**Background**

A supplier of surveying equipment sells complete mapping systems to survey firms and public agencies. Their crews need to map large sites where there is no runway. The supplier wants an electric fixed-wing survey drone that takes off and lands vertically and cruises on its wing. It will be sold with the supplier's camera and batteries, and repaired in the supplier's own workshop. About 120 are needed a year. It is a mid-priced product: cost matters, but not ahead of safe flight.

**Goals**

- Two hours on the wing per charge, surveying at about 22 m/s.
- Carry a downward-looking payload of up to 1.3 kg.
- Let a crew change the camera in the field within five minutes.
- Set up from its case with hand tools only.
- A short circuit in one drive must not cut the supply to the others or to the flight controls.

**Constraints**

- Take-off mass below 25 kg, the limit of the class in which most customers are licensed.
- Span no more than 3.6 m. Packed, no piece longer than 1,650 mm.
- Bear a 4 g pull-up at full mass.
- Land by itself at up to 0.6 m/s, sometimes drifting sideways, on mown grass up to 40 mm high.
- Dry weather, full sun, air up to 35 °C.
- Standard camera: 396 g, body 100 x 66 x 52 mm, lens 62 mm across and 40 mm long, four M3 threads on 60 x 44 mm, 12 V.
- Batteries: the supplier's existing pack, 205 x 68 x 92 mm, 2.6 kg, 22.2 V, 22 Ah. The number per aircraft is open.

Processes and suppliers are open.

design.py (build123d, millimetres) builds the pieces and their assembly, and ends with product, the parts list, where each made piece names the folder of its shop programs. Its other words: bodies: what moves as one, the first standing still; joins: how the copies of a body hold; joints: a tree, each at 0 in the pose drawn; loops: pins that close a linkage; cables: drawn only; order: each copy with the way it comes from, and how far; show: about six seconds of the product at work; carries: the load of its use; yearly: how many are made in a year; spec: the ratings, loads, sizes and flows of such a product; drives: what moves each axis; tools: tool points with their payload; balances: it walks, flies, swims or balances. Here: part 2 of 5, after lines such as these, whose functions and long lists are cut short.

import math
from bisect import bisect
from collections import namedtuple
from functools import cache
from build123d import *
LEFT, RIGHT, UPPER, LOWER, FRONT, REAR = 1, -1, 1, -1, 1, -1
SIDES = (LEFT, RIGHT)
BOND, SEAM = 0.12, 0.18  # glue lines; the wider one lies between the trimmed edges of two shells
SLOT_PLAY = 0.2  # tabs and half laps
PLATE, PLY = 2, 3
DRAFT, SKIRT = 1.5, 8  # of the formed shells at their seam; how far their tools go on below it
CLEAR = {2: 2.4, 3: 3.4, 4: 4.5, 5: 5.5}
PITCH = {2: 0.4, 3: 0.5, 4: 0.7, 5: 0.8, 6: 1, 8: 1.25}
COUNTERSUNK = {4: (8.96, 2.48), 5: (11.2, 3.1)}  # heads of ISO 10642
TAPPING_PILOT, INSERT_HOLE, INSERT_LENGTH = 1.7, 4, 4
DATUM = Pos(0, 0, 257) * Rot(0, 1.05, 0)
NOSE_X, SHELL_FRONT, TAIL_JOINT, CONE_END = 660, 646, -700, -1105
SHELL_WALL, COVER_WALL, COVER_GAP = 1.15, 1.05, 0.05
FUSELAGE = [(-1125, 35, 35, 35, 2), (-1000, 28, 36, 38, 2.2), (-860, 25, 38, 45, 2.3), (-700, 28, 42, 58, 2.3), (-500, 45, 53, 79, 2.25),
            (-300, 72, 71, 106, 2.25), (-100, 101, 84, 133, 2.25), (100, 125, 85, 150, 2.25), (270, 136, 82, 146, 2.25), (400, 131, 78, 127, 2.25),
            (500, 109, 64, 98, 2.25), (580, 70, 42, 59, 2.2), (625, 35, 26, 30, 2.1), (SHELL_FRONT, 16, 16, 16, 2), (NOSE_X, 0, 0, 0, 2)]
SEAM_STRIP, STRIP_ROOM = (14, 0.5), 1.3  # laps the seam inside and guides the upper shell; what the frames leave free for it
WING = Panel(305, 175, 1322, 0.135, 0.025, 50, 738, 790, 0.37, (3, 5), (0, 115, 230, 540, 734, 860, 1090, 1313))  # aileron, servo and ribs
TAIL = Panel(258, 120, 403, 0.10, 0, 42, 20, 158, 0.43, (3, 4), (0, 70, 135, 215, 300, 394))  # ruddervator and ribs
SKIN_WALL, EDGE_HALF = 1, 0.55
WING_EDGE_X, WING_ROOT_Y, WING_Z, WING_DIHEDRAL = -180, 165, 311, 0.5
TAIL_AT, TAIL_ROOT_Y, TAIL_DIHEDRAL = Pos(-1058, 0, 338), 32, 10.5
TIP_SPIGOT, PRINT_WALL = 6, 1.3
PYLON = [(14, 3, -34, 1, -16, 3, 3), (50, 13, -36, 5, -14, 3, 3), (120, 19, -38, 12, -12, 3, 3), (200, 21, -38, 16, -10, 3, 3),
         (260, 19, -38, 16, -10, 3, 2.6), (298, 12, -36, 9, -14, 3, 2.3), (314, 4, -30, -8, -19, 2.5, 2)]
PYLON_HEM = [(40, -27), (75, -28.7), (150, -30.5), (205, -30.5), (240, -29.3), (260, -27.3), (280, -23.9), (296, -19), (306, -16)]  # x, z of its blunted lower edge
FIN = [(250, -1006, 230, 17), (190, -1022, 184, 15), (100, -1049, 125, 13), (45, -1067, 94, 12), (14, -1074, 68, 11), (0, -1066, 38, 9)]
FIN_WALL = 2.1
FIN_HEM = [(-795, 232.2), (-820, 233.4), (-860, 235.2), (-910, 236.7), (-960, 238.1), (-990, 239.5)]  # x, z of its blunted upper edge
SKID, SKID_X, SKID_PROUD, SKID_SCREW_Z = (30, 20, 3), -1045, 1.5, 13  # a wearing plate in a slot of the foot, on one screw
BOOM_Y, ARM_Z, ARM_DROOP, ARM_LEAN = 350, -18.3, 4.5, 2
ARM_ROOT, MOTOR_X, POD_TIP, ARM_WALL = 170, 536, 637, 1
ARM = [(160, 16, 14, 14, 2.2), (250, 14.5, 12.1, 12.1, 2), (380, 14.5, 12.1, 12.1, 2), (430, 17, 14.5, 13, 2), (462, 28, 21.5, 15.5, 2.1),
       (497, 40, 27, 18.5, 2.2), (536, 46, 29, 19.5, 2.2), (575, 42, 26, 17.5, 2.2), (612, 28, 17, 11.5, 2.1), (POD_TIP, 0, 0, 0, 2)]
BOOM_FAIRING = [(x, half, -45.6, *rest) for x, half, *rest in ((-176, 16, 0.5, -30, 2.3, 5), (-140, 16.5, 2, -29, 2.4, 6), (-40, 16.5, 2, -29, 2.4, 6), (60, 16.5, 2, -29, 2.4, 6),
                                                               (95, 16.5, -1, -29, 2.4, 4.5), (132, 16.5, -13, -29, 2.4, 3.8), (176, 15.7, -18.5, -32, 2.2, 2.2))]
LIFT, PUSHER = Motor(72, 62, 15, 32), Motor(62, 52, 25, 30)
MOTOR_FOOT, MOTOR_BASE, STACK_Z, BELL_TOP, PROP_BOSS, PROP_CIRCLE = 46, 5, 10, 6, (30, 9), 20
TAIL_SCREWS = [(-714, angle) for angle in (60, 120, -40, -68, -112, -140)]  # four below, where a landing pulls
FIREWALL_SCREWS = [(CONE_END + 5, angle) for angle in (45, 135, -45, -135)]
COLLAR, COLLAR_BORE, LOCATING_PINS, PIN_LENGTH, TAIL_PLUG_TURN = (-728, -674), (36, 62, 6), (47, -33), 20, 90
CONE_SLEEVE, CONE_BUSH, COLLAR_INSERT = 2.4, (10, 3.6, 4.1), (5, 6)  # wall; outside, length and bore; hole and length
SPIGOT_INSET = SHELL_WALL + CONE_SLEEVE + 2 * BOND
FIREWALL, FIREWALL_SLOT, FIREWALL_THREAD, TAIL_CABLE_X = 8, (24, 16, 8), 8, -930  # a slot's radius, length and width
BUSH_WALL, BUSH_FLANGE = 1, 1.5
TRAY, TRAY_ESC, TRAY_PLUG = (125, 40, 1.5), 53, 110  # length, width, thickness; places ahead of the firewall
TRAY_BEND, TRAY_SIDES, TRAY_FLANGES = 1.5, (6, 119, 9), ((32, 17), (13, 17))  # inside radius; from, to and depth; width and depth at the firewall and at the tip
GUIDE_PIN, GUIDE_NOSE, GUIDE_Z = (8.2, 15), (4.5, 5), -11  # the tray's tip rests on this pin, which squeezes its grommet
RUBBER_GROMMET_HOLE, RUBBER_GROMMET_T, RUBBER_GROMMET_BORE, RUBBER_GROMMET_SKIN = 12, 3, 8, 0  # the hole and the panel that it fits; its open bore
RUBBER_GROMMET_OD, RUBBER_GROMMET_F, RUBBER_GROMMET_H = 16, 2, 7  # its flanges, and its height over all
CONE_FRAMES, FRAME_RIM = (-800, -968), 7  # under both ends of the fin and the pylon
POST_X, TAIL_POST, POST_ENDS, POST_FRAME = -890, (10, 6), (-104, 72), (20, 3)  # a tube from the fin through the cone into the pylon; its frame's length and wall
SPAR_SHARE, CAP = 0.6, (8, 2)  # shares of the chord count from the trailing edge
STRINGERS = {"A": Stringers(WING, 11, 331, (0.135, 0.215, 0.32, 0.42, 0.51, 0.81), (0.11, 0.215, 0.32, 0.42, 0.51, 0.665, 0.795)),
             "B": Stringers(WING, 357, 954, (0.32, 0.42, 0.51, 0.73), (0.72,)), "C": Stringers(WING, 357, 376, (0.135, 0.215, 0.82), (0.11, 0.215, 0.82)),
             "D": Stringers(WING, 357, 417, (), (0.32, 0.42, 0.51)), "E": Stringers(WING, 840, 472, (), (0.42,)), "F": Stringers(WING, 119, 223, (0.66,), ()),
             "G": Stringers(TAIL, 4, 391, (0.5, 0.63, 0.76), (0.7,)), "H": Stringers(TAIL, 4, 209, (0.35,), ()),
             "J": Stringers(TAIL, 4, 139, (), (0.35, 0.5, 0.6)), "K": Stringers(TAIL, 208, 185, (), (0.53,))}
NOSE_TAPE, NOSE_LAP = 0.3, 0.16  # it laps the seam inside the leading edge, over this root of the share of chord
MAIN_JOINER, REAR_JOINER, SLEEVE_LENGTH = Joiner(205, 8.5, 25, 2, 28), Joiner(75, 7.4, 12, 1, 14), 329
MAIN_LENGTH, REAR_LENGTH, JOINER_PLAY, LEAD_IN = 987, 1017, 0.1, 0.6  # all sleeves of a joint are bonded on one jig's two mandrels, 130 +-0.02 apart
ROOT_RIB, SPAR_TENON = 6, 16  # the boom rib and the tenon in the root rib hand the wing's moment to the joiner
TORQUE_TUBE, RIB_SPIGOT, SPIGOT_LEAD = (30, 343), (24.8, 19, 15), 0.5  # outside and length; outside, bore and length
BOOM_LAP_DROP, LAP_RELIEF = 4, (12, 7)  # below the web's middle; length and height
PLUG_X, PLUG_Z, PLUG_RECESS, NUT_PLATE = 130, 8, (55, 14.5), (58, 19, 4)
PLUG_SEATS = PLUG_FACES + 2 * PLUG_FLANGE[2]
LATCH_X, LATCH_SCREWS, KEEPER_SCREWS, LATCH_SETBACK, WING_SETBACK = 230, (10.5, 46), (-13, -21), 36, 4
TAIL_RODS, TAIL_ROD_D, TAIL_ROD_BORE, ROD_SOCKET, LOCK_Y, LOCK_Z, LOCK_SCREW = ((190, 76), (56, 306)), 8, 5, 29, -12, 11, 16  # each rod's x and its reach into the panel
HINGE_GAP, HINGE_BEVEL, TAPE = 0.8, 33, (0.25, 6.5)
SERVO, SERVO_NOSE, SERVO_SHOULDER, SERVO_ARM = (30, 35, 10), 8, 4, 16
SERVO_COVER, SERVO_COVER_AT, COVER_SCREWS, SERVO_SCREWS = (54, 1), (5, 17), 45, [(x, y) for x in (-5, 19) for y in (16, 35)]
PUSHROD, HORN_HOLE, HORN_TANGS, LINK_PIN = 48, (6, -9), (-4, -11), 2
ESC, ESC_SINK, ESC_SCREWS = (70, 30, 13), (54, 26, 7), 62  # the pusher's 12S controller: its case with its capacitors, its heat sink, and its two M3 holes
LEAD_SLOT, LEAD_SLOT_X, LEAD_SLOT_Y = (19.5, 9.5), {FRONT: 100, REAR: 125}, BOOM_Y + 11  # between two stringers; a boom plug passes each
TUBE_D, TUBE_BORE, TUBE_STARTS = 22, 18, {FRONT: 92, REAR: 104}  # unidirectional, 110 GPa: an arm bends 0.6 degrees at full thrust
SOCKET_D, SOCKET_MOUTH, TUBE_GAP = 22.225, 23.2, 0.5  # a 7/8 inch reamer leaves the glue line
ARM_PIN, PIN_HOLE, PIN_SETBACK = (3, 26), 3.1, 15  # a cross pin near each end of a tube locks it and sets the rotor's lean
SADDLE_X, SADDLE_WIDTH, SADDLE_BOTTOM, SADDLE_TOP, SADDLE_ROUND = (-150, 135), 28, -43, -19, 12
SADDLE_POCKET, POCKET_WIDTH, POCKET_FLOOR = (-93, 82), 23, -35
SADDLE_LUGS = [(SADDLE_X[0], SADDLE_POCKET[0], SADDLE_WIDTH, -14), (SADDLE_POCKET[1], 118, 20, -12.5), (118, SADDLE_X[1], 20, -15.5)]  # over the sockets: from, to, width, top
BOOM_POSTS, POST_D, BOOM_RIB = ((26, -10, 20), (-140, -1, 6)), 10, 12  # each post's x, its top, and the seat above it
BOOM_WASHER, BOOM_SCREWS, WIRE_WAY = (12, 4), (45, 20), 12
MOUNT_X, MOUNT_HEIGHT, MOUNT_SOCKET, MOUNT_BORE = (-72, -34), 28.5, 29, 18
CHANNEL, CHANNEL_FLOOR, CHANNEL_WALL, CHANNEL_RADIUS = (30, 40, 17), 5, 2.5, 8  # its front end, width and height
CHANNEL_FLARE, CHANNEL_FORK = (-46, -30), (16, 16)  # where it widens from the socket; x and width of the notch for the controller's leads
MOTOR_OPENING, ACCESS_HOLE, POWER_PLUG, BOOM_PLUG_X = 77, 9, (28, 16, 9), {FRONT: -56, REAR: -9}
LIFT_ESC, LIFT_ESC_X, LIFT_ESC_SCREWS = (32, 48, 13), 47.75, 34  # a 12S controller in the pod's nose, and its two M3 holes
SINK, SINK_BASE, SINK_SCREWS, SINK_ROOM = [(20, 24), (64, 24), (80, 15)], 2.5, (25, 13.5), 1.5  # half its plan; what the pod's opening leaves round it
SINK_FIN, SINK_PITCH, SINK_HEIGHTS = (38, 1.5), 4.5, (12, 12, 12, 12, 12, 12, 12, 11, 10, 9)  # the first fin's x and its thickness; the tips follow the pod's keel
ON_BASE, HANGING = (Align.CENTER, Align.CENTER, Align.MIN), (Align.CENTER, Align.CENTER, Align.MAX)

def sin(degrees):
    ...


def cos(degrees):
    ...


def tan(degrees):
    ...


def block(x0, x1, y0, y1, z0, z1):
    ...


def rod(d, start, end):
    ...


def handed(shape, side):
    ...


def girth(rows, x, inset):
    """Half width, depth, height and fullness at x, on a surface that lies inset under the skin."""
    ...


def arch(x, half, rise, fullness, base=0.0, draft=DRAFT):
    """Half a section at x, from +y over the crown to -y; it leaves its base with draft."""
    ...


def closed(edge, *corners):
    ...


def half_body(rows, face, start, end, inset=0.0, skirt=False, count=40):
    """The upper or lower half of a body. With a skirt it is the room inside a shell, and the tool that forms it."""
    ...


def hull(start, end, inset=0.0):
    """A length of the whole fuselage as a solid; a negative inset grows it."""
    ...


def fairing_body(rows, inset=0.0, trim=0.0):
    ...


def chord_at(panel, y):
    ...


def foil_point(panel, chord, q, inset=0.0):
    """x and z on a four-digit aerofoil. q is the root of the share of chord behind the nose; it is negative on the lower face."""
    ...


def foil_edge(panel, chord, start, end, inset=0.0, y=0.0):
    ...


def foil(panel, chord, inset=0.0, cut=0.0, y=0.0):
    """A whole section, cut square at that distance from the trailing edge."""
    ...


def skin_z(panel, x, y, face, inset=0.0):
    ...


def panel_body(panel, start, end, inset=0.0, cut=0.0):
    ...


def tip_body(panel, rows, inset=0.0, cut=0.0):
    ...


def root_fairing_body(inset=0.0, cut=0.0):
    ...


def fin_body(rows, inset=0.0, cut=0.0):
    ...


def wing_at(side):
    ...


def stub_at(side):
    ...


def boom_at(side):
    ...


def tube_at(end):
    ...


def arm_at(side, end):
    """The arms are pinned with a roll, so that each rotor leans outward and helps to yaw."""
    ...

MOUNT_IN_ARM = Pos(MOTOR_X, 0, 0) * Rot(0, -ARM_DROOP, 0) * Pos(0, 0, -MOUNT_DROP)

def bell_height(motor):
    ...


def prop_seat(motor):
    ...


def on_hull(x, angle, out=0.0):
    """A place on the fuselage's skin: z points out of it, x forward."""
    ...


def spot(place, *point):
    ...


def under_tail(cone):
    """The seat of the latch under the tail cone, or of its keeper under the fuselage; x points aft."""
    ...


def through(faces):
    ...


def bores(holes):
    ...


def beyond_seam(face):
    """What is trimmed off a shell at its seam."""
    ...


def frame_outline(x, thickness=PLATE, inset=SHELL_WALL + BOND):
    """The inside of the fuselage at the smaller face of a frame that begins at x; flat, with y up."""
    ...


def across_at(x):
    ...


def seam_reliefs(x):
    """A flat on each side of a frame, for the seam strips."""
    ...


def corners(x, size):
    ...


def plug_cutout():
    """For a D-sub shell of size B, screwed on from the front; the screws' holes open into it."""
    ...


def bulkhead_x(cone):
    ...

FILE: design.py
def make_bulkhead(cone):
    with BuildPart() as bulkhead:
        with BuildSketch():
            add(frame_outline(bulkhead_x(cone), inset=SHELL_WALL + BOND if cone else SPIGOT_INSET + SLOT_PLAY))
            with Locations((0, COLLAR_BORE[2])):
                add(plug_cutout(), rotation=TAIL_PLUG_TURN, mode=Mode.SUBTRACT)
            with Locations(*[(0, z) for z in LOCATING_PINS]):
                Circle(3.2 / 2, mode=Mode.SUBTRACT)
        extrude(amount=PLATE)
    return bulkhead.part


def make_cone_frame(x):
    half, depth, height, _ = girth(FUSELAGE, x, SHELL_WALL)
    with BuildPart() as frame:
        with BuildSketch():
            add(frame_outline(x, PLY))
            add(seam_reliefs(x), mode=Mode.SUBTRACT)
            with Locations((0, (height - depth) / 2)):
                Ellipse(half - FRAME_RIM, (height + depth) / 2 - FRAME_RIM, mode=Mode.SUBTRACT)
            if x == CONE_FRAMES[1]:  # a bar across it holds the grommet
                with Locations((0, GUIDE_Z)):
                    Rectangle(2 * (half - FRAME_RIM), RUBBER_GROMMET_OD + 4)
                    Circle(RUBBER_GROMMET_HOLE / 2, mode=Mode.SUBTRACT)
        extrude(amount=PLY)
    return frame.part


def post_seat(place=DATUM):
    """The hole for the tail post, in the coordinates of a piece that stands at that place."""
    return rod(TAIL_POST[0] + SLOT_PLAY, (POST_X, 0, POST_ENDS[0] - 0.1), (POST_X, 0, POST_ENDS[1] + 0.5)).moved(place.inverse() * DATUM)


def make_post_frame():
    """A ring with a column for the tail post: it spreads the fin's and the tail's moments all round the cone."""
    length, wall = POST_FRAME
    start, end, column = POST_X - length / 2, POST_X + length / 2, TAIL_POST[0] / 2 + wall
    half, depth, height, _ = girth(FUSELAGE, POST_X, SHELL_WALL + wall + 1)
    with BuildPart() as frame:
        add(hull(start, end, SHELL_WALL + BOND))
        with BuildSketch(Plane.YZ.offset(start - 1)):
            with Locations((0, (height - depth) / 2)):
                Ellipse(half - STRIP_ROOM, (height + depth) / 2)
                Rectangle(2 * column, 100, mode=Mode.SUBTRACT)
            add(seam_reliefs(POST_X))
        extrude(amount=length + 2, mode=Mode.SUBTRACT)
        add(post_seat(), mode=Mode.SUBTRACT)
    return frame.part


def make_tail_collar():
    """Bonded into the fuselage's end; the tail cone's sleeve slides over its spigot."""
    with BuildPart() as collar:
        add([hull(TAIL_JOINT, COLLAR[1], SHELL_WALL + BOND), hull(COLLAR[0], TAIL_JOINT + 2, SPIGOT_INSET)])
        with BuildSketch(Plane.YZ.offset(COLLAR[0])):
            with Locations((0, COLLAR_BORE[2])):
                RectangleRounded(*COLLAR_BORE[:2], 14)
        extrude(amount=COLLAR[1] - COLLAR[0], mode=Mode.SUBTRACT)
        add([rod(3.2, (COLLAR[0], 0, z), (COLLAR[0] + 9, 0, z)) for z in LOCATING_PINS], mode=Mode.SUBTRACT)
        add(bores([(on_hull(*at), COLLAR_INSERT[0], 12.5) for at in TAIL_SCREWS] + [(under_tail(False) * Pos(x, 0, 0), TAPPING_PILOT, 10) for x in KEEPER_SCREWS]), mode=Mode.SUBTRACT)
    return collar.part


def make_cone_sleeve():
    """Doubles the cone's skin from its mouth to its bulkhead, and holds the bushes."""
    start, end = bulkhead_x(True) + PLATE + BOND, TAIL_JOINT - SEAM
    with BuildPart() as sleeve:
        add(hull(start, end, SHELL_WALL + BOND))
        add(hull(start - 1, end + 1, SPIGOT_INSET - BOND), mode=Mode.SUBTRACT)
        add(bores([(on_hull(*at, 1), CONE_BUSH[0] + SLOT_PLAY, 7) for at in TAIL_SCREWS]), mode=Mode.SUBTRACT)
    return sleeve.part


def make_cone_bush():
    """Bonded through skin and sleeve with its screw home; the countersunk head centres in it, so that the joint has no play."""
    d, length, bore = CONE_BUSH
    with BuildPart() as bush:
        Cylinder(d / 2, length, align=HANGING)
        CounterSinkHole(bore / 2, COUNTERSUNK[4][0] / 2, counter_sink_angle=90)
    return bush.part


def make_cone_latch_block():
    with BuildPart() as pad:
        add(block(bulkhead_x(True) - 47, bulkhead_x(True) - 1, -8, 8, -50, -32))
        add(hull(TAIL_JOINT - 100, TAIL_JOINT - 20, SHELL_WALL + BOND), mode=Mode.INTERSECT)
        add(bores([(under_tail(True) * Pos(x, 0, 0), TAPPING_PILOT, 15) for x in LATCH_SCREWS]), mode=Mode.SUBTRACT)
    return pad.part


def firewall_plan():
    """It slides into the open end of the tail cone."""
    half, depth, height, fullness = map(min, zip(*(girth(FUSELAGE, x, SHELL_WALL + SLOT_PLAY) for x in (CONE_END, CONE_END + FIREWALL))))
    rim = Face(Wire([arch(0, half, height, fullness), arch(0, half, -depth, fullness)])).moved(across_at(0).inverse())
    with BuildSketch() as plan:
        add(rim)
        Circle(7, mode=Mode.SUBTRACT)
        with PolarLocations(FIREWALL_SLOT[0], 4):
            SlotOverall(*FIREWALL_SLOT[1:], rotation=90, mode=Mode.SUBTRACT)
    return plan.sketch


def firewall_threads():
    """Where each enters the rim; z points out."""
    return [across_at(CONE_END).inverse() * on_hull(*at, -SHELL_WALL - SLOT_PLAY) for at in FIREWALL_SCREWS]


def make_firewall():
    """Four screws through the skin hold it, so that it comes out with the motor and its controller."""
    with BuildPart() as firewall:
        extrude(firewall_plan(), FIREWALL, dir=(0, 0, 1))
        with Locations(*motor_screws(PUSHER)):
            Hole(CLEAR[4] / 2, 2 * FIREWALL)
        for place in firewall_threads():  # tapped M3
            add([rod(3, spot(place, 0, 0, 1), spot(place, 0, 0, -FIREWALL_THREAD)), drilled(place, 3 - PITCH[3], FIREWALL_THREAD + 2)], mode=Mode.SUBTRACT)
    return firewall.part


def make_firewall_bush():
    """Lines the top slot, so that the phase wires don't chafe on the metal."""
    _, length, width = FIREWALL_SLOT
    with BuildPart() as bush:
        with BuildSketch():
            SlotOverall(length - SLOT_PLAY, width - SLOT_PLAY, rotation=90)
        extrude(amount=SLOT_PLAY - FIREWALL)
        with BuildSketch():
            SlotOverall(length + 2 * BUSH_FLANGE, width + 2 * BUSH_FLANGE, rotation=90)
        extrude(amount=BUSH_FLANGE)
        with BuildSketch():
            SlotOverall(length - SLOT_PLAY - 2 * BUSH_WALL, width - SLOT_PLAY - 2 * BUSH_WALL, rotation=90)
        extrude(amount=FIREWALL, both=True, mode=Mode.SUBTRACT)
        fillet(bush.faces().sort_by(Axis.Z)[-1].inner_wires()[0].edges(), BUSH_WALL)
    return bush.part


def tray_holes():
    """y and z on the tray: the pusher's two lower screws, and the guide pin."""
    return [(y, z + TRAY[2] / 2) for z, y in motor_screws(PUSHER) if z < 0], [(0, GUIDE_Z + TRAY[2] / 2)]


def tray_flange(depth):
    """The section of a bend and its leg; the outside is x = 0, the tray's underside y = 0."""
    reach = TRAY_BEND + TRAY[2]
    with BuildSketch() as flange:
        with Locations((reach, -TRAY_BEND)):
            Circle(reach)
            Circle(TRAY_BEND, mode=Mode.SUBTRACT)
            Rectangle(reach, reach, align=(Align.MAX, Align.MIN), mode=Mode.INTERSECT)
        with Locations((0, -depth)):
            Rectangle(TRAY[2], depth - TRAY_BEND, align=(Align.MIN, Align.MIN))
    return flange.sketch


def tray_floor():
    """What stays flat. It is set back beside the ends of the side flanges, which relieves their bends."""
    (length, width, thickness), (start, end, _), ((rear, _), (tip, _)), reach = TRAY, TRAY_SIDES, TRAY_FLANGES, TRAY_BEND + TRAY[2]
    side = [(reach, rear / 2), (start, rear / 2), (start, width / 2 - reach), (end, width / 2 - reach), (end, tip / 2), (length - reach, tip / 2)]
    with BuildSketch() as floor:
        Polygon(*[(x, -y) for x, y in side], *side[::-1], align=None)
        with Locations((TRAY_ESC, 0)), GridLocations(ESC_SCREWS, 0, 2, 1):
            Circle(CLEAR[3] / 2, mode=Mode.SUBTRACT)
    return floor.sketch


def make_controller_tray():
    """A pan that spreads the controller's heat. The pusher's two lower screws clamp its rear flange to the firewall, and its tip rests in the rear cone frame."""
    (length, width, thickness), (start, end, depth) = TRAY, TRAY_SIDES
    with BuildPart() as tray:
        extrude(tray_floor(), thickness)
        for side in SIDES:
            extrude(Plane(((start + end) / 2, side * width / 2, 0), (0, -side, 0), (-side, 0, 0)) * tray_flange(depth), (end - start) / 2, both=True)
        for x, inward, (across, deep), holes, d in zip((0, length), (1, -1), TRAY_FLANGES, tray_holes(), (4, 3)):
            extrude(Plane((x, 0, 0), (inward, 0, 0), (0, -inward, 0)) * tray_flange(deep), across / 2, both=True)
            add([rod(CLEAR[d], (x, y, z), (x + inward * thickness, y, z)) for y, z in holes], mode=Mode.SUBTRACT)
    return tray.part


def guide_pin_profile():
    (d, length), (nose, lead) = GUIDE_PIN, GUIDE_NOSE
    return [(nose / 2, length), (d / 2, length - lead), (d / 2, 0)]


def make_guide_pin():
    with BuildPart() as pin:
        with BuildSketch(Plane.XZ):
            Polygon((0, 0), *guide_pin_profile()[::-1], (0, GUIDE_PIN[1]), align=None)
        revolve(axis=Axis.Z)
        Hole(3 / 2, GUIDE_PIN[1])  # tapped M3
    return pin.part


# ================================================================ Wing and tail panels

def skin_room(panel, face):
    """The room inside one skin; it goes on past every edge, as the forming tool does."""
    sections = []
    for y in (-3, panel.span + 3):
        inside = foil_edge(panel, chord_at(panel, y), -0.01 * face, 1.02 * face, SKIN_WALL, y)
        sections.append(closed(inside, ((inside @ 1).X - 2, y, -face * SKIRT), ((inside @ 0).X + SKIRT * tan(5), y, -face * SKIRT)))
    return Solid.make_loft(sections, ruled=True)


def skin_cutouts(panel, face):
    with BuildSketch() as plan:
        with Locations((panel.flap_chord, panel.flap_from)):
            RectangleRounded(2 * panel.flap_chord, panel.span, 1.6, align=(Align.MAX, Align.MIN))
        if face == LOWER:
            with Locations((servo_at(panel).position.X + SERVO_COVER_AT[0], panel.servo_y + SERVO_COVER_AT[1])):
                RectangleRounded(SERVO_COVER[0] + 0.6, SERVO_COVER[0] + 0.6, 4.3)
        if panel is WING:
            with Locations(*[(x - WING_EDGE_X, BOOM_Y) for x, _, _ in BOOM_POSTS]):
                Circle((BOOM_WASHER[0] if face == UPPER else POST_D) / 2 + 0.3)
            if face == LOWER:
                with Locations(*[(x, LEAD_SLOT_Y) for x in LEAD_SLOT_X.values()]):
                    RectangleRounded(*LEAD_SLOT, 3)
    return list(plan.faces())


def latch_on_wing():
    """On top of the root joint; x points along the span."""
    top = lambda x, y: Vector(x, y, skin_z(WING, x, y, UPPER))
    along = top(LATCH_X, 50) - top(LATCH_X, 0)
    return Plane(top(LATCH_X, 0), along, (top(LATCH_X + 1, 0) - top(LATCH_X - 1, 0)).cross(along)).location


def skin_holes(panel, face):
    return [(latch_on_wing() * Pos(x + WING_SETBACK, 0, 1), CLEAR[2], 4) for x in LATCH_SCREWS if panel is WING and face == UPPER]


@cache
def left_skin(panel, face):
    with BuildPart() as skin:
        add(Solid.make_loft([closed(foil_edge(panel, chord_at(panel, y), 0, face, 0, y), (0, y, 0)) for y in (0, panel.span)], ruled=True))
        add(skin_room(panel, face), mode=Mode.SUBTRACT)
        add(beyond_seam(face), mode=Mode.SUBTRACT)
        add(through(skin_cutouts(panel, face)) + bores(skin_holes(panel, face)), mode=Mode.SUBTRACT)
    return skin.part


def make_skin(panel, face, side):
    return handed(left_skin(panel, face), side)


def mid_z(panel, x, y):
    return (skin_z(panel, x, y, UPPER) + skin_z(panel, x, y, LOWER)) / 2


def cable_hole(panel, y):
    x = panel.cable_share * chord_at(panel, y)
    return x, mid_z(panel, x, y), round(0.55 * panel.thickness * chord_at(panel, y)) - 2


def spar_x(y):
    return SPAR_SHARE * chord_at(WING, y)


def cap_z(y, face):
    """The outer face of a spar cap."""
    return face * min(face * skin_z(WING, spar_x(y) + edge * CAP[0] / 2, y, face, SKIN_WALL + 0.06) for edge in SIDES)


SPAR_FROM, SPAR_TO = ROOT_RIB + BOND, WING.ribs[-1] - 2 * BOND
SPAR_SWEEP = math.degrees(math.atan((spar_x(0) - spar_x(WING.span)) / WING.span))


def rib_outline(panel, y, thickness, cut):
    """The inside of the skins at a rib's outer face; flat, with y up. The wing's nose tape passes ahead of it."""
    outline = Face(foil(panel, chord_at(panel, y + thickness), SKIN_WALL + BOND, cut)).moved(Plane.XZ.location.inverse())
    if panel is WING and SPAR_FROM < y < SPAR_TO:
        return outline.split(Plane.YZ.offset(chord_at(WING, y + thickness) * (1 - NOSE_LAP ** 2) - 1.5), Keep.BOTTOM)
    return outline


def under_skin(panel, face, share, y):
    """x and z of a stringer's outer face, and the way from there into the panel."""
    outer, inner = (foil_point(panel, chord_at(panel, y), face * math.sqrt(1 - share), SKIN_WALL + 0.06 + depth) for depth in (0, 1))
    return outer + Vector(0, y, 0), inner - outer


def stringer_lines(run):
    return [(face, share) for face, shares in ((UPPER, run.upper), (LOWER, run.lower)) for share in shares]


def stringer_at(run, face, share):
    """x runs along it, z into the panel."""
    (start, inward), (end, _) = (under_skin(run.panel, face, share, y) for y in (run.start, run.start + run.length))
    along = (end - start).normalized()
    return Plane(start, along, inward - along * inward.dot(along)).location


def make_stringer(run):
    with BuildPart() as stringer:
        Box(run.length, *run.panel.stringer, align=(Align.MIN, Align.CENTER, Align.MIN))
    return stringer.part


def crosses(run, y):
    return run.start < y < run.start + run.length


def stringer_notches(panel, y, thickness):
    """Wide enough for the stringers' sweep."""
    (width, height), notches = panel.stringer, []
    for face, share in [line for run in STRINGERS.values() if run.panel is panel and crosses(run, y) for line in stringer_lines(run)]:
        (at, inward), sweep = under_skin(panel, face, share, y), math.atan(share * (panel.root - panel.tip) / panel.span)
        across = width / math.cos(sweep) + thickness * math.tan(sweep) + SLOT_PLAY
        notches.append(Face.make_rect(2 * height + SLOT_PLAY, across).moved(Location((at.X, at.Z), math.degrees(math.atan2(inward.Z, inward.X)))))
    return notches


def make_nose_tape(side):
    """Laid wet inside the leading edge as the skins are closed."""
    def lap(y):
        outer, inner = (foil_edge(WING, chord_at(WING, y), NOSE_LAP, -NOSE_LAP, SKIN_WALL + BOND + depth, y) for depth in (0, NOSE_TAPE))
        return Wire([outer, Edge.make_line(outer @ 1, inner @ 1), inner, Edge.make_line(inner @ 0, outer @ 0)])
    with BuildPart() as tape:
        add(Solid.make_loft([lap(y) for y in (SPAR_FROM + 1, SPAR_TO - 1)], ruled=True))
    return handed(tape.part, side)


def lap_z(y):
    """The floor of the web's notch for the rib at y."""
    return mid_z(WING, spar_x(y), y) - BOOM_LAP_DROP * (y == BOOM_Y)


def spar_notches(y, thickness, corner=0.0):
    """A slot from below for the web, and a notch for each cap. Milled notches are wider by their round corners, and a milled slot runs out in its relief."""
    x, skew = spar_x(y), thickness * tan(SPAR_SWEEP) + SLOT_PLAY
    sizes = [(lap_z(y) + SLOT_PLAY - corner - 15, PLY + skew, 30),
             *[(cap_z(y, face) + face * (4 - CAP[1] - SLOT_PLAY), CAP[0] + skew + 2 * corner, 8) for face in (UPPER, LOWER)]]
    return [(RectangleRounded(width, height, corner, mode=Mode.PRIVATE) if corner else Rectangle(width, height, mode=Mode.PRIVATE)).face().moved(Pos(x, z)) for z, width, height in sizes]


def rib_thickness(panel, y):
    return ROOT_RIB if panel is WING and y == 0 else PLY


def make_rib(panel, number):
    """Numbered from the root."""
    y = panel.ribs[number - 1]
    (x, z, d), thickness = cable_hole(panel, y), rib_thickness(panel, y)
    notches = stringer_notches(panel, y + thickness / 2, thickness) + (spar_notches(y + thickness / 2, thickness) if panel is WING and SPAR_FROM < y < SPAR_TO else [])
    with BuildPart() as rib:
        with BuildSketch():
            add(rib_outline(panel, y, thickness, panel.flap_chord + PLY + BOND if y > panel.flap_from else 16))
            for notch in notches:
                add(notch, mode=Mode.SUBTRACT)
            if panel is WING and y == 0:
                with Locations((PLUG_X, PLUG_Z)):
                    add(plug_cutout(), mode=Mode.SUBTRACT)
                with Locations((spar_x(ROOT_RIB / 2), mid_z(WING, spar_x(0), 0))):
                    Rectangle(0.75 * ROOT_RIB, SPAR_TENON + SLOT_PLAY, mode=Mode.SUBTRACT)  # as narrow as the laser cuts; the tenon bears on its ends
            else:
                with Locations((x if y < panel.ribs[-1] else x + 8, z)):
                    Circle(d / 2, mode=Mode.SUBTRACT)
            if panel is WING:
                tubes = [(j.x, j.z - (y + thickness / 2) * tan(WING_DIHEDRAL), d) for j, d in ((MAIN_JOINER, TORQUE_TUBE[0]), (REAR_JOINER, REAR_JOINER.sleeve)) if y < SLEEVE_LENGTH]
            else:
                tubes = [(x, 0, TAIL_ROD_D) for x, reach in TAIL_RODS if y < reach]
            for x, z, d in tubes:
                with Locations((x, z)):
                    Circle((d + SLOT_PLAY) / 2, mode=Mode.SUBTRACT)
        extrude(amount=thickness)
    return rib.part


def rib_at(y, side, thickness=PLY):
    return Pos(0, side * (y + thickness / 2) + thickness / 2, 0) * Plane.XZ.location


def boom_rib_faces():
    """Its outline, its windows, a flat above and below for each boom screw, the relief over the spar's web, and the spar's notches."""
    windows = [RectangleRounded(length, height, 6).face().moved(Pos(at)) for at, length, height in (((117, 6.5), 46, 17), ((236, 3), 28, 15))]
    flats = [RectangleRounded(20, 12, 3.5).face().moved(Pos(post - WING_EDGE_X, z)) for post, top, seat in BOOM_POSTS for z in (top - 6, seat + 6)]
    reliefs = [SlotOverall(*LAP_RELIEF).face().moved(Pos(spar_x(BOOM_Y), lap_z(BOOM_Y) + SLOT_PLAY - LAP_RELIEF[1] / 2))]
    return rib_outline(WING, BOOM_Y - BOOM_RIB / 2, BOOM_RIB, 24), windows, flats, reliefs, spar_notches(BOOM_Y, BOOM_RIB, 1.7)


def boom_rib_holes():
    return [(Pos(x - WING_EDGE_X, seat + 1, BOOM_RIB / 2) * Rot(-90, 0, 0), CLEAR[4], seat - top + 4) for x, top, seat in BOOM_POSTS]


def spigot_centre():
    return MAIN_JOINER.x, MAIN_JOINER.z - (BOOM_Y - BOOM_RIB / 2 - RIB_SPIGOT[2] / 2) * tan(WING_DIHEDRAL)


def make_boom_rib(side):
    """Its spigot points inboard, and is bonded into the torque tube."""
    (outline, windows, flats, reliefs, notches), (d, bore, length) = boom_rib_faces(), RIB_SPIGOT
    with BuildPart() as rib:
        extrude(outline, BOOM_RIB, dir=(0, 0, 1))
        with Locations((*spigot_centre(), BOOM_RIB)):
            Cylinder(d / 2, length, align=ON_BASE)
            chamfer(rib.edges().filter_by(GeomType.CIRCLE).sort_by(Axis.Z)[-1], SPIGOT_LEAD)
            Cylinder(bore / 2, length, align=ON_BASE, mode=Mode.SUBTRACT)
        add(through(windows + flats + reliefs + notches) + bores(boom_rib_holes()), mode=Mode.SUBTRACT)
    return rib.part if side == LEFT else rib.part.mirror(Plane.XY.offset(BOOM_RIB / 2))


def along_spar(y):
    return (y - SPAR_FROM) / cos(SPAR_SWEEP)


def spar_at(side):
    return Pos(spar_x(SPAR_FROM), side * SPAR_FROM, 0) * Rot(0, 0, side * (90 + SPAR_SWEEP))


def cap_at(face):
    return Pos(0, 0, cap_z(SPAR_FROM, face) - face * CAP[1] / 2) * Rot(0, math.degrees(math.atan((cap_z(SPAR_FROM, face) - cap_z(SPAR_TO, face)) / along_spar(SPAR_TO))), 0)


def make_spar_web():
    edge = lambda y, face: (along_spar(y), cap_z(y, face) - face * (CAP[1] + 0.05))
    with BuildPart() as web:
        with BuildSketch():
            Polygon(edge(SPAR_FROM, LOWER), edge(SPAR_TO, LOWER), edge(SPAR_TO, UPPER), edge(SPAR_FROM, UPPER), align=None)
            with Locations((0, mid_z(WING, spar_x(0), 0))):
                Rectangle(2 * ROOT_RIB - SLOT_PLAY, SPAR_TENON)
            for y, thickness in [(y + rib_thickness(WING, y) / 2, rib_thickness(WING, y)) for y in WING.ribs[1:-1]] + [(BOOM_Y, BOOM_RIB)]:
                with Locations((along_spar(y), lap_z(y))):
                    Rectangle(thickness + 2 * SLOT_PLAY, 40, align=(Align.CENTER, Align.MIN), mode=Mode.SUBTRACT)
        extrude(amount=PLY)
    return web.part


def make_hinge_spar(panel):
    """Closes the panel ahead of its control surface."""
    edge = lambda y, face: (y, skin_z(panel, panel.flap_chord, y, face, SKIN_WALL + 0.06))
    start, end = panel.flap_from, panel.ribs[-1] + PLY
    with BuildPart() as spar:
        with BuildSketch():
            Polygon(edge(start, LOWER), edge(end, LOWER), edge(end, UPPER), edge(start, UPPER), align=None)
        extrude(amount=PLY)
    return spar.part


def make_wing_latch_block():
    with BuildPart() as pad:
        with BuildSketch():
            with Locations((sum(LATCH_SCREWS) / 2, 0)):
                Rectangle(50, 16)
            with Locations(*[(x, 0) for x in LATCH_SCREWS]):
                Circle(TAPPING_PILOT / 2, mode=Mode.SUBTRACT)
        extrude(amount=9)
    return pad.part


def make_tip(panel, rows, side):
    """Hollow; its spigot goes between the skins as far as the last rib."""
    cut = panel.flap_chord + PLY + 2
    with BuildPart() as tip:
        add(tip_body(panel, rows))
        extrude(Face(foil(panel, panel.tip, SKIN_WALL + BOND, cut)), TIP_SPIGOT - BOND, dir=(0, -1, 0))
        add(tip_body(panel, [(-TIP_SPIGOT - 1, *rows[0][1:]), *rows[:-1]], PRINT_WALL + 0.85, (cut + 3) / panel.tip), mode=Mode.SUBTRACT)
    return handed(tip.part, side)


@cache
def left_root_fairing():
    latch, mouth = latch_on_wing(), Pos(PLUG_X, 0, PLUG_Z) * Plane.XZ.location
    with BuildPart() as fairing:
        add(root_fairing_body())
        add(root_fairing_body(PRINT_WALL, 22).moved(Pos(0, -PLY, 0)), mode=Mode.SUBTRACT)
        add(block(-26, -2, -7, 7, -10, -0.5).moved(latch))
        add(block(-26, 1, -7, 7, 0, 5).moved(latch), mode=Mode.SUBTRACT)
        add(hull(-230, 190, -2 * BOND).moved(wing_at(LEFT).inverse() * DATUM), mode=Mode.SUBTRACT)
        add([rod(j.sleeve + SLOT_PLAY, (j.x, 1, j.z), (j.x, -10, j.z + 0.1)) for j in (MAIN_JOINER, REAR_JOINER)], mode=Mode.SUBTRACT)
        with Locations(mouth):  # a recess for the socket
            Box(NUT_PLATE[0] + 1, NUT_PLATE[1], PLUG_SEATS - BOND + PLY, align=ON_BASE)
            Box(*PLUG_RECESS, PLUG_SEATS - BOND, align=ON_BASE, mode=Mode.SUBTRACT)
        extrude(plug_cutout().moved(mouth), PLUG_SEATS + PLY, mode=Mode.SUBTRACT)
        add(bores([(latch * Pos(x, 0, 1), TAPPING_PILOT, 12) for x in KEEPER_SCREWS]), mode=Mode.SUBTRACT)
    return fairing.part


def make_root_fairing(side):
    return handed(left_root_fairing(), side)


def cone_skin(place, start, end, gap=BOND):
    return hull(start, end, -gap).moved(place.inverse() * DATUM)

def make_tail_pylon():
    """Carries both tail panels: a stub for each, with two rod sockets, and a screw that passes through each rod."""
    stub = lambda outline, side, past: Solid.extrude(Face(outline).moved(Pos(0, past, 0)), (0, -TAIL_ROOT_Y - 6, 0)).moved(stub_at(LEFT)).split(Plane.XZ, Keep.BOTTOM)
    walls = [block(x - 7, x + 7, -60, 60, -40, 40) for x, _ in TAIL_RODS] + [rod(TAIL_POST[0] + 7, (POST_X, 0, 0), (POST_X, 0, 100)).moved(TAIL_AT.inverse() * DATUM)]
    with BuildPart() as pylon:
        add(fairing_body(PYLON))
        add([handed(stub(foil(TAIL, TAIL.root), side, -BOND), side) for side in SIDES])
        add([rod(9, (x, side * LOCK_Y, 0), (x, side * LOCK_Y, LOCK_Z)).moved(stub_at(side)) for side in SIDES for x, _ in TAIL_RODS])
        add(fairing_body(PYLON, PRINT_WALL + 0.2, 30).cut(*walls), mode=Mode.SUBTRACT)
        add([handed(stub(foil(TAIL, TAIL.root, PRINT_WALL, 66), side, 1), side).cut(*walls) for side in SIDES], mode=Mode.SUBTRACT)
        add(cone_skin(TAIL_AT, -1080, -720), mode=Mode.SUBTRACT)
        add(post_seat(TAIL_AT), mode=Mode.SUBTRACT)
        with BuildSketch(Plane.XZ):
            Polygon((PYLON_HEM[0][0], -50), (PYLON_HEM[-1][0], -50), *PYLON_HEM[::-1], align=None)
        extrude(amount=25, both=True, mode=Mode.SUBTRACT)
        for side in SIDES:
            for x, _ in TAIL_RODS:
                add([cutter.moved(stub_at(side) * Pos(x, 0, 0)) for cutter in (
                    rod(TAIL_ROD_D + SLOT_PLAY, (0, side, 0), (0, -side * (ROD_SOCKET + 0.5), 0)),
                    rod(INSERT_HOLE, (0, side * LOCK_Y, 0), (0, side * LOCK_Y, 25)),
                    rod(CLEAR[3], (0, side * LOCK_Y, LOCK_Z - LOCK_SCREW - 1), (0, side * LOCK_Y, 0)),
                    rod(6.6, (0, side * LOCK_Y, LOCK_Z), (0, side * LOCK_Y, 25)))], mode=Mode.SUBTRACT)
    return pylon.part


def make_fin():
    room = fin_body([(FIN[0][0] + 1, *FIN[0][1:]), *FIN[1:4]], FIN_WALL, 0.27)
    for side in SIDES:  # it ends in a ridge, which prints without support
        room = room.split(Plane((0, 0, FIN[3][0] + 1), z_dir=(0, side, 0.7)), Keep.TOP)
    with BuildPart() as fin:
        add(fin_body(FIN))
        add(room.cut(block(POST_X - 9, POST_X + 9, -20, 20, -200, 0).moved(DATUM)), mode=Mode.SUBTRACT)
        add(cone_skin(Location(), -1040, -750, SEAM), mode=Mode.SUBTRACT)  # the wider glue line takes the steps of its layers
        with BuildSketch(Plane.XZ):
            Polygon((FIN_HEM[0][0], FIN[0][0]), (FIN_HEM[-1][0], FIN[0][0]), *FIN_HEM[::-1], align=None)
        extrude(amount=25, both=True, mode=Mode.SUBTRACT)
        add(post_seat(Location()), mode=Mode.SUBTRACT)
        add(block(-1100, -1000, -10, 10, -1, SKID_PROUD), mode=Mode.SUBTRACT)
        with Locations((SKID_X, 0, 0)):
            Box(SKID[0] + SLOT_PLAY, SKID[2] + SLOT_PLAY, SKID[1], align=ON_BASE, mode=Mode.SUBTRACT)
        add(bores([(skid_screw_at() * Pos(0, 0, 5), 5, 5), (skid_screw_at(), TAPPING_PILOT, 15)]), mode=Mode.SUBTRACT)
    return fin.part


def skid_screw_at():
    return Pos(SKID_X, -4.6, SKID_SCREW_Z) * Rot(90, 0, 0)


def make_skid():
    with BuildPart() as skid:
        with BuildSketch():
            RectangleRounded(*SKID[:2], 3, align=(Align.CENTER, Align.MIN))
            with Locations((0, SKID_SCREW_Z)):
                Circle(CLEAR[2] / 2, mode=Mode.SUBTRACT)
        extrude(amount=SKID[2])
    return skid.part



def flap_section(panel):
    """x and z: top of the nose, trailing edge, foot of the nose. The nose is bevelled for the travel downward."""
    y, nose = (panel.flap_from + panel.span) / 2, panel.flap_chord - HINGE_GAP
    top, bottom = skin_z(panel, nose, y, UPPER), skin_z(panel, nose - 8, y, LOWER)
    return [(round(x, 1), round(z, 1)) for x, z in ((nose, top), (nose / 2, skin_z(panel, nose / 2, y, UPPER)), (0, 0.6), (0, -0.6), (nose - (top - bottom) * tan(HINGE_BEVEL), bottom))]


def flap_ends(panel):
    return panel.flap_from + 1.5, panel.span - 1.5


def hinge_point(panel):
    return Vector(panel.flap_chord - HINGE_GAP / 2, 0, flap_section(panel)[0][1] - 1)


def horn_at(panel):
    """On the lower face, at the foot of the nose."""
    (_, edge), (x, z) = flap_section(panel)[-2:]
    return Pos(x, panel.servo_y, z) * Rot(0, math.degrees(math.atan((edge - z) / x)), 0)


def horn_holes(panel):
    return [(horn_at(panel) * Pos(x, 0, 0) * Rot(180, 0, 0), 3, 3.5) for x in HORN_TANGS]


def drilled(place, d, depth):
    """A blind hole that ends in the drill's point; z points out of it."""
    point = Solid.make_cone(d / 2, 0, d / 2 / tan(59), Plane((0, 0, -depth), z_dir=(0, 0, -1)))
    return rod(d, (0, 0, 3), (0, 0, -depth)).fuse(point).moved(place)


def make_flap(panel, side):
    start, end = flap_ends(panel)
    with BuildPart() as flap:
        with BuildSketch(Plane.XZ.offset(-end)):
            Polygon(*flap_section(panel), align=None)
        extrude(amount=end - start)
        add([drilled(*hole) for hole in horn_holes(panel)], mode=Mode.SUBTRACT)
    return handed(flap.part, side)


def make_hinge_tape(panel):
    """Folded into the gap: one leaf on the hinge spar, the other on the bevel."""
    (x, z), thick, leaf = flap_section(panel)[0], *TAPE
    bevel = lambda down, off: (x - down * sin(HINGE_BEVEL) + off * cos(HINGE_BEVEL), z - down * cos(HINGE_BEVEL) - off * sin(HINGE_BEVEL))
    spar = panel.flap_chord - 0.03
    start, end = flap_ends(panel)
    with BuildPart() as tape:
        with BuildSketch(Plane.XZ):
            Polygon(bevel(leaf + 1, 0.03), bevel(leaf + 1, thick), bevel(1.6, thick), (spar - thick, z - 1.5), (spar - thick, z - leaf - 1), (spar, z - leaf - 1), (spar, z - 1), bevel(1.2, 0.03), align=None)
        extrude(amount=(end - start) / 2 - 6, both=True)
    return tape.part


def horn_pin(panel):
    return spot(horn_at(panel), HORN_HOLE[0], 0, HORN_HOLE[1])


SHAFT_Z = SERVO_COVER[1] + SERVO[2] / 2


@cache
def servo_at(panel):
    """The cover's outer face, under the servo's shaft and in the plane of its arm; one pushrod's length from the horn."""
    x, y = horn_pin(panel).X + PUSHROD, panel.servo_y + SERVO_COVER_AT[1]
    for _ in range(6):
        rear, front = (x + SERVO_COVER_AT[0] + end * SERVO_COVER[0] / 2 for end in (REAR, FRONT))
        slope = (skin_z(panel, front, y, LOWER) - skin_z(panel, rear, y, LOWER)) / (front - rear)
        place = Pos(x, panel.servo_y, skin_z(panel, rear, y, LOWER) + slope * (x - rear)) * Rot(0, -math.degrees(math.atan(slope)), 0)
        x += PUSHROD - (spot(place, 0, 0, SHAFT_Z - SERVO_ARM) - horn_pin(panel)).length
    return place


def pushrod_at(panel):
    """x runs from the horn's pin to the servo arm's."""
    run = spot(servo_at(panel), 0, 0, SHAFT_Z - SERVO_ARM) - horn_pin(panel)
    return Pos(horn_pin(panel)) * Rot(0, -math.degrees(math.atan(run.Z / run.X)), 0)


def cover_screws():
    return [(SERVO_COVER_AT[0] + x, SERVO_COVER_AT[1] + y) for x, y in corners(0, (COVER_SCREWS, COVER_SCREWS))]


def make_servo_cover():
    with BuildPart() as cover:
        with BuildSketch():
            with Locations(SERVO_COVER_AT):
                RectangleRounded(SERVO_COVER[0], SERVO_COVER[0], 4)
            SlotOverall(24, 4, mode=Mode.SUBTRACT)
            with Locations(*cover_screws(), *SERVO_SCREWS):
                Circle(CLEAR[2] / 2, mode=Mode.SUBTRACT)
        extrude(amount=SERVO_COVER[1])
    return cover.part


def make_servo_frame(panel, side):
    """Bonded round the opening in the lower skin; the cover lies in its rebate."""
    with BuildPart() as frame:
        with Locations((*SERVO_COVER_AT, -3)):
            Box(SERVO_COVER[0] + 7, SERVO_COVER[0] + 8, 7, align=ON_BASE)
            Box(SERVO_COVER[0] + 0.6, SERVO_COVER[0] + 0.6, 3 + SERVO_COVER[1], align=ON_BASE, mode=Mode.SUBTRACT)
        with Locations((SERVO_COVER_AT[0], SERVO_COVER_AT[1], 0)):
            Box(37, 48, 20, mode=Mode.SUBTRACT)
        add(panel_body(panel, panel.servo_y - 30, panel.servo_y + 70, SKIN_WALL + BOND, 30).moved(servo_at(panel).inverse()), mode=Mode.INTERSECT)
        with Locations(*[(x, y, SERVO_COVER[1]) for x, y in cover_screws()]):  # the cover rests on these
            Cylinder(3, 6.5, align=ON_BASE)
            Hole(TAPPING_PILOT / 2, 10)
    return handed(frame.part, side)


def make_horn():
    x, z = HORN_HOLE
    with BuildPart() as horn:
        with BuildSketch():
            Polygon((-16, -0.05), (-16, -1.5), (x - 1.5, z - 2.6), (x + 2, z + 2.2), (-0.5, -0.05), align=None)
            with Locations(HORN_HOLE):
                Circle(3.2)
                Circle((LINK_PIN + 0.2) / 2, mode=Mode.SUBTRACT)
            with Locations(*[(x, 1) for x in HORN_TANGS]):
                Rectangle(2, 4)
        extrude(amount=PLATE)
    return horn.part


# ================================================================ Booms

def motor_screws(motor):
    return [(motor.bolt_circle / 2 * cos(a), motor.bolt_circle / 2 * sin(a)) for a in (45, 135, 225, 315)]


def arm_room(face):
    return half_body(ARM, face, ARM_ROOT - 3, POD_TIP - 1.8, ARM_WALL, skirt=True, count=48)


def arm_cutouts(face):
    """Below, the opening for the motor and the heat sink; above, a hole over each of the motor's screws."""
    with BuildSketch() as plan:
        if face == LOWER:
            side = [(spot(MOUNT_IN_ARM, x + SINK_ROOM, 0, -6).X, y + SINK_ROOM) for x, y in SINK]
            Polygon(*[(x, -y) for x, y in side], *side[::-1], align=None)
            fillet(plan.vertices(), 5.5)
            with Locations((spot(MOUNT_IN_ARM, 0, 0, -10).X, 0)):
                Circle(MOTOR_OPENING / 2)
        else:
            with Locations(*[(spot(MOUNT_IN_ARM, x, y, 29).X, y) for x, y in motor_screws(LIFT)]):
                Circle(ACCESS_HOLE / 2)
    return list(plan.faces())


def make_arm_shell(face):
    with BuildPart() as shell:
        add(half_body(ARM, face, ARM_ROOT, POD_TIP - 0.5, count=48))
        add(arm_room(face), mode=Mode.SUBTRACT)
        add(beyond_seam(face), mode=Mode.SUBTRACT)
        add(through(arm_cutouts(face)), mode=Mode.SUBTRACT)
    return shell.part


TUBE_END = MOTOR_X + MOUNT_X[0] / cos(ARM_DROOP) + MOUNT_SOCKET


def socket(place, depth):
    """A tube's socket, as drilled and reamed, and the wire way behind it; z points out."""
    lead = (SOCKET_MOUTH - TUBE_D) / 2
    mouth = Solid.make_cone(TUBE_D / 2, SOCKET_MOUTH / 2 + 1.5, lead + 1.5, Plane((0, 0, -lead)))
    return [drilled(place, TUBE_D, depth), rod(SOCKET_D, (0, 0, 3), (0, 0, 0.5 - depth)).moved(place), mouth.moved(place), drilled(place, WIRE_WAY, depth + 13)]


def saddle_sockets():
    mouths = {end: abs(x) / cos(ARM_DROOP) for end, x in zip((REAR, FRONT), SADDLE_X)}
    return [(tube_at(end) * Pos(mouth, 0, 0) * Rot(0, 90, 0), mouth - TUBE_STARTS[end]) for end, mouth in mouths.items()]


def mount_socket():
    return MOUNT_IN_ARM.inverse() * Pos(TUBE_END - MOUNT_SOCKET, 0, 0) * Rot(0, -90, 0), MOUNT_SOCKET


def pin_stations(end):
    """Along an arm: the cross pin in the saddle, and the one in the motor mount."""
    return TUBE_STARTS[end] + PIN_SETBACK, TUBE_END - PIN_SETBACK


def saddle_pin(side, end):
    """Its middle, in the boom; z points inboard."""
    return boom_at(side).inverse() * arm_at(side, end) * Pos(pin_stations(end)[0], 0, 0) * Rot(90 * side * end, 0, 0)


def mount_pin():
    return MOUNT_IN_ARM.inverse() * Pos(pin_stations(FRONT)[1], 0, 0) * Rot(90, 0, 0)


def pin_hole(pin):
    return pin * Pos(0, 0, SADDLE_WIDTH / 2 + 1), PIN_HOLE, SADDLE_WIDTH + 3


def saddle_bar(start, end, top, grow=0.0):
    with BuildPart() as bar:
        add(block(start, end, -SADDLE_WIDTH / 2 - grow, SADDLE_WIDTH / 2 + grow, SADDLE_BOTTOM - grow, top))
        fillet(bar.edges().filter_by(Axis.X).group_by(Axis.Z)[0], SADDLE_ROUND + grow)
    return bar.part


def saddle_pocket():
    with BuildSketch() as pocket:
        with Locations((sum(SADDLE_POCKET) / 2, 0)):
            RectangleRounded(SADDLE_POCKET[1] - SADDLE_POCKET[0], POCKET_WIDTH, 4.5)
        with Locations((BOOM_POSTS[0][0], 0)):
            Circle(POST_D / 2, mode=Mode.SUBTRACT)
    return pocket.sketch


def post_holes():
    """Tapped M4: each post's x, its top, and the thread's length."""
    return [(x, top, screw - (seat + BOOM_WASHER[1] - top) + 1.5) for (x, top, seat), screw in zip(BOOM_POSTS, BOOM_SCREWS)]


def saddle_lugs(grow=0.0):
    return [block(start - grow, end + grow, -width / 2 - grow, width / 2 + grow, SADDLE_TOP, top + grow) for start, end, width, top in SADDLE_LUGS]


def saddle_posts():
    return [rod(POST_D, (x, 0, SADDLE_TOP), (x, 0, top)) for x, top, _ in BOOM_POSTS]


def make_saddle(side):
    """Joins a boom's two tubes, stows its plugs and their slack, and stands on two posts under the wing."""
    with BuildPart() as saddle:
        add([saddle_bar(*SADDLE_X, SADDLE_TOP), *saddle_lugs(), *saddle_posts()])
        extrude(saddle_pocket().moved(Pos(0, 0, POCKET_FLOOR)), SADDLE_TOP - POCKET_FLOOR, mode=Mode.SUBTRACT)
        add([cutter for hole in saddle_sockets() for cutter in socket(*hole)], mode=Mode.SUBTRACT)
        add(bores([pin_hole(saddle_pin(side, end)) for end in (FRONT, REAR)]), mode=Mode.SUBTRACT)
        for x, top, thread in post_holes():
            add([rod(4, (x, 0, top), (x, 0, top - thread)), drilled(Pos(x, 0, top), 4 - PITCH[4], thread + 2.5)], mode=Mode.SUBTRACT)
    return saddle.part


def sink_screws():
    return [(SINK_SCREWS[0], side * SINK_SCREWS[1]) for side in SIDES]


def mount_outline():
    (front, width, _), (start, end) = CHANNEL, CHANNEL_FLARE
    side = [(MOUNT_X[0], SADDLE_WIDTH / 2), (start, SADDLE_WIDTH / 2), (end, width / 2), (front, width / 2)]
    with BuildSketch() as plan:
        Polygon(*[(x, -y) for x, y in side], *side[::-1], align=None)
        fillet(plan.vertices().filter_by(lambda v: MOUNT_X[0] < v.X < 0), CHANNEL_RADIUS)
    return plan.sketch


def mount_openings():
    """Through the floor: the bore over the motor's shaft, and the notch in its front end."""
    with BuildSketch() as plan:
        Circle(MOUNT_BORE / 2)
        with Locations((CHANNEL_FORK[0], 0)):
            RectangleRounded(CHANNEL[0] - CHANNEL_FORK[0] + 6, CHANNEL_FORK[1], 6, align=(Align.MIN, Align.CENTER))
    return list(plan.faces())


def mount_pocket():
    """Between the walls; it runs out at the front."""
    with BuildSketch() as plan:
        with Locations((MOUNT_X[1], 0)):
            RectangleRounded(CHANNEL[0] + CHANNEL_RADIUS - MOUNT_X[1], CHANNEL[1] - 2 * CHANNEL_WALL, CHANNEL_RADIUS, align=(Align.MIN, Align.CENTER))
    return plan.face()


def make_motor_mount():
    """The motor's face on z = 0."""
    with BuildPart() as mount:
        extrude(mount_outline(), MOUNT_HEIGHT)
        add(block(MOUNT_X[1], CHANNEL[0], -CHANNEL[1], CHANNEL[1], CHANNEL[2], MOUNT_HEIGHT), mode=Mode.SUBTRACT)
        extrude(mount_pocket().moved(Pos(0, 0, CHANNEL_FLOOR)), MOUNT_HEIGHT, mode=Mode.SUBTRACT)
        add(through(mount_openings()) + socket(*mount_socket()) + bores([pin_hole(mount_pin())]), mode=Mode.SUBTRACT)
        with Locations(*motor_screws(LIFT)):
            Hole(CLEAR[4] / 2, CHANNEL_FLOOR)
        with Locations(*sink_screws()):
            Hole(3 / 2, CHANNEL_FLOOR)  # tapped M3
    return mount.part


def lift_controller_screws():
    return [(LIFT_ESC_X, side * LIFT_ESC_SCREWS / 2) for side in SIDES]


def sink_plan():
    """Its two ears reach round the motor's base."""
    with BuildSketch() as plan:
        Polygon(*[(x, -y) for x, y in SINK], *SINK[::-1], align=None)
        fillet(plan.vertices().filter_by(lambda v: v.X == SINK[1][0]), 4)
        Circle(MOTOR_FOOT / 2 + 1, mode=Mode.SUBTRACT)
    return plan.sketch


def sink_fins():
    """Each fin's rear face, and its tip."""
    return [(SINK_FIN[0] + k * SINK_PITCH, -SINK_BASE - height) for k, height in enumerate(SINK_HEIGHTS)]


def make_heat_sink():
    """Carries a lift controller on z = 0, on a film of thermal paste. Its fins lie across the pod, along the swirl, 20 above the blades."""
    with BuildPart() as sink:
        add(block(SINK[0][0], SINK[-1][0], -30, 30, 0, -SINK_BASE))
        add([block(x, x + SINK_FIN[1], -30, 30, 0, tip) for x, tip in sink_fins()])
        extrude(sink_plan(), -20, mode=Mode.INTERSECT)
        with Locations(*sink_screws(), *lift_controller_screws()):
            Hole(CLEAR[3] / 2, SINK_BASE)
        with Locations(*[(x, y, -SINK_BASE) for x, y in lift_controller_screws()]):
            Box(SINK_PITCH, 8, 20, align=HANGING, mode=Mode.SUBTRACT)  # a gap in one fin for each head
    return sink.part


@cache
def left_boom_fairing():
    with BuildPart() as fairing:
        add(fairing_body(BOOM_FAIRING))
        add([block(ARM_ROOT - BOND, 200, -30, 30, -30, 50).moved(tube_at(end)) for end in (FRONT, REAR)], mode=Mode.SUBTRACT)
        add(panel_body(WING, BOOM_Y - 30, BOOM_Y + 30, -0.5).moved(Pos(WING_EDGE_X, -BOOM_Y, 0)), mode=Mode.SUBTRACT)
        add([saddle_bar(-180, SADDLE_X[1] + BOND, SADDLE_TOP + 0.3, BOND), saddle_bar(-180, 60, 5, BOND)], mode=Mode.SUBTRACT)
        add([block(50, SADDLE_POCKET[1], -10.2, 10.2, SADDLE_TOP, 0), *saddle_lugs(0.2)[1:]], mode=Mode.SUBTRACT)
        add([rod(TUBE_D + 0.6, (85, 0, 0), (200, 0, 0)).moved(tube_at(end)) for end in (FRONT, REAR)], mode=Mode.SUBTRACT)
        add(bores([(saddle_pin(LEFT, end) * Pos(0, 0, 20), ARM_PIN[0] + 0.5, 12) for end in (FRONT, REAR)]), mode=Mode.SUBTRACT)
    return fairing.part


def make_boom_fairing(side):
    return handed(left_boom_fairing(), side)


def make_boom_washer():
    with BuildPart() as washer:
        Cylinder(BOOM_WASHER[0] / 2, BOOM_WASHER[1], align=ON_BASE)
        chamfer(washer.edges().filter_by(GeomType.CIRCLE).sort_by(Axis.Z)[-1], 0.5)
        Hole(CLEAR[4] / 2, 10)
    return washer.part


# ================================================================ Bought units

def make_tube(d, bore, length, lead_in=0.0, cross_holes=()):
    with BuildPart() as tube:
        Cylinder(d / 2, length, align=ON_BASE)
        if lead_in:
            chamfer(tube.edges().filter_by(GeomType.CIRCLE), lead_in)
        Hole(bore / 2, length)
        for z, hole in cross_holes:
            add(rod(hole, (-d, 0, z), (d, 0, z)), mode=Mode.SUBTRACT)
    return tube.part


def make_arm_tube(end):
    return make_tube(TUBE_D, TUBE_BORE, tube_length(end), LEAD_IN, [(x - TUBE_STARTS[end] - TUBE_GAP, PIN_HOLE) for x in pin_stations(end)])


def make_tail_rod(reach):
    return make_tube(TAIL_ROD_D, TAIL_ROD_BORE, ROD_SOCKET + reach, LEAD_IN, [(ROD_SOCKET + LOCK_Y, 3.2)])


def make_case(length, width, height, radius=2):
    with BuildPart() as case:
        Box(length, width, height, align=ON_BASE)
        if radius:
            fillet(case.edges().filter_by(Axis.Z), radius)
    return case.part


def make_motor_base(motor):
    top = STACK_Z + motor.stack
    with BuildPart() as base:
        Cylinder(MOTOR_FOOT / 2, MOTOR_BASE, align=ON_BASE)
        Cylinder(11.5, top, align=ON_BASE)
        Hole(17 / 2, 50)
        add([rod(19, (0, 0, 0), (0, 0, 8)), rod(19, (0, 0, top - 6), (0, 0, top))], mode=Mode.SUBTRACT)  # seats for two 698 bearings
        with Locations(*motor_screws(motor)):
            Hole(4 / 2, MOTOR_BASE)
    return base.part


def make_motor_stator(motor):
    with BuildPart() as stator:
        with BuildSketch(Plane.XY.offset(STACK_Z)):
            Circle(motor.stator / 2 - 11)
            with PolarLocations(motor.stator / 2 - 6.1, 24):
                Rectangle(12, 2.4)
            Circle(11.5, mode=Mode.SUBTRACT)
        extrude(amount=motor.stack)
    return stator.part


def make_motor_windings(motor):
    with BuildPart() as windings:
        with BuildSketch(Plane.XY.offset(STACK_Z - 2.5)):
            with PolarLocations(motor.stator / 2 - 6, 24):
                Rectangle(9, 5.8)
        extrude(amount=motor.stack + 5)
        add(make_motor_stator(motor), mode=Mode.SUBTRACT)
    return windings.part


def make_motor_magnets(motor):
    """28 magnets in their steel flux ring."""
    with BuildPart() as magnets:
        with BuildSketch(Plane.XY.offset(STACK_Z)):
            Circle(motor.bell / 2 - 1)
            Circle(motor.bell / 2 - 2.4, mode=Mode.SUBTRACT)
            with PolarLocations(motor.stator / 2 + 1.8, 28):
                Rectangle(2.6, 5)
        extrude(amount=motor.stack)
    return magnets.part


def make_motor_bell(motor):
    top, seat = bell_height(motor), prop_seat(motor)
    with BuildPart() as bell:
        with BuildSketch(Plane.XZ):
            Polygon((0, 0.3), (4, 0.3), (4, top - BELL_TOP), (5.5, top - BELL_TOP), (5.5, top - 3), (motor.bell / 2 - 1, top - 3), (motor.bell / 2 - 1, MOTOR_BASE + 1), (motor.bell / 2, MOTOR_BASE + 1),
                    (motor.bell / 2, top - 2), (motor.bell / 2 - 2, top), (PROP_BOSS[0] / 2, top), (PROP_BOSS[0] / 2, seat), (4, seat), *[(r, seat + (8 if motor is LIFT else 30)) for r in (4, 0)], align=None)
        revolve(axis=Axis.Z)
        with BuildSketch(Plane.XY.offset(top - 3)):
            with PolarLocations(motor.bell / 4 + 6, 6):
                SlotOverall(17, 9, rotation=90)
        extrude(amount=3, mode=Mode.SUBTRACT)
        if motor is LIFT:
            with Locations((0, 0, seat)), PolarLocations(PROP_CIRCLE / 2, 4):
                Hole(3 / 2, 9)
    return bell.part


def make_bearing_outer():
    """698, with its balls."""
    with BuildPart() as ring:
        add(make_tube(19, 16, 6))
        with Locations((0, 0, 3)), PolarLocations(7.15, 7):
            Sphere(1.38)
    return ring.part


def make_prop_plate(screwed):
    with BuildPart() as plate:
        Cylinder(14, 2, align=ON_BASE)
        Hole(8.2 / 2, 5)
        if screwed:
            with PolarLocations(PROP_CIRCLE / 2, 4):
                Hole(CLEAR[3] / 2, 5)
    return plate.part


def make_servo_case():
    """The shaft is the y axis."""
    with BuildPart() as case:
        add(block(-SERVO_NOSE, SERVO[0] - SERVO_NOSE, SERVO_SHOULDER, SERVO_SHOULDER + SERVO[1], -SERVO[2] / 2, SERVO[2] / 2))
        fillet(case.edges().filter_by(Axis.Y), 0.8)
        add(rod(6, (0, 0, 0), (0, SERVO_SHOULDER + 8, 0)), mode=Mode.SUBTRACT)
        with Locations(*SERVO_SCREWS):
            Hole(2 / 2, 10)
    return case.part


def make_servo_output():
    """25-tooth spline with its arm."""
    with BuildPart() as output:
        with BuildSketch(Plane.XZ):
            with Locations((0, -SERVO_ARM / 2)):
                SlotCenterToCenter(SERVO_ARM, 5.5, rotation=90)
            with Locations((0, -SERVO_ARM)):
                Circle((LINK_PIN + 0.1) / 2, mode=Mode.SUBTRACT)
        extrude(amount=1, both=True)
        add([rod(8.5, (0, -1, 0), (0, SERVO_SHOULDER - 0.1, 0)), rod(5.9, (0, 0, 0), (0, SERVO_SHOULDER + 7.9, 0))])
    return output.part


def make_clevis():
    """The pin is the y axis; the rod screws in from +x."""
    with BuildPart() as clevis:
        with BuildSketch(Plane.XZ):
            with Locations((3.5, 0)):
                SlotOverall(12, 5)
            Circle(LINK_PIN / 2, mode=Mode.SUBTRACT)
        extrude(amount=3, both=True)
        add(rod(4.4, (8, 0, 0), (16, 0, 0)))
        add([block(-3, 7, -1.15, 1.15, -3, 3), rod(2, (8, 0, 0), (16, 0, 0))], mode=Mode.SUBTRACT)
    return clevis.part
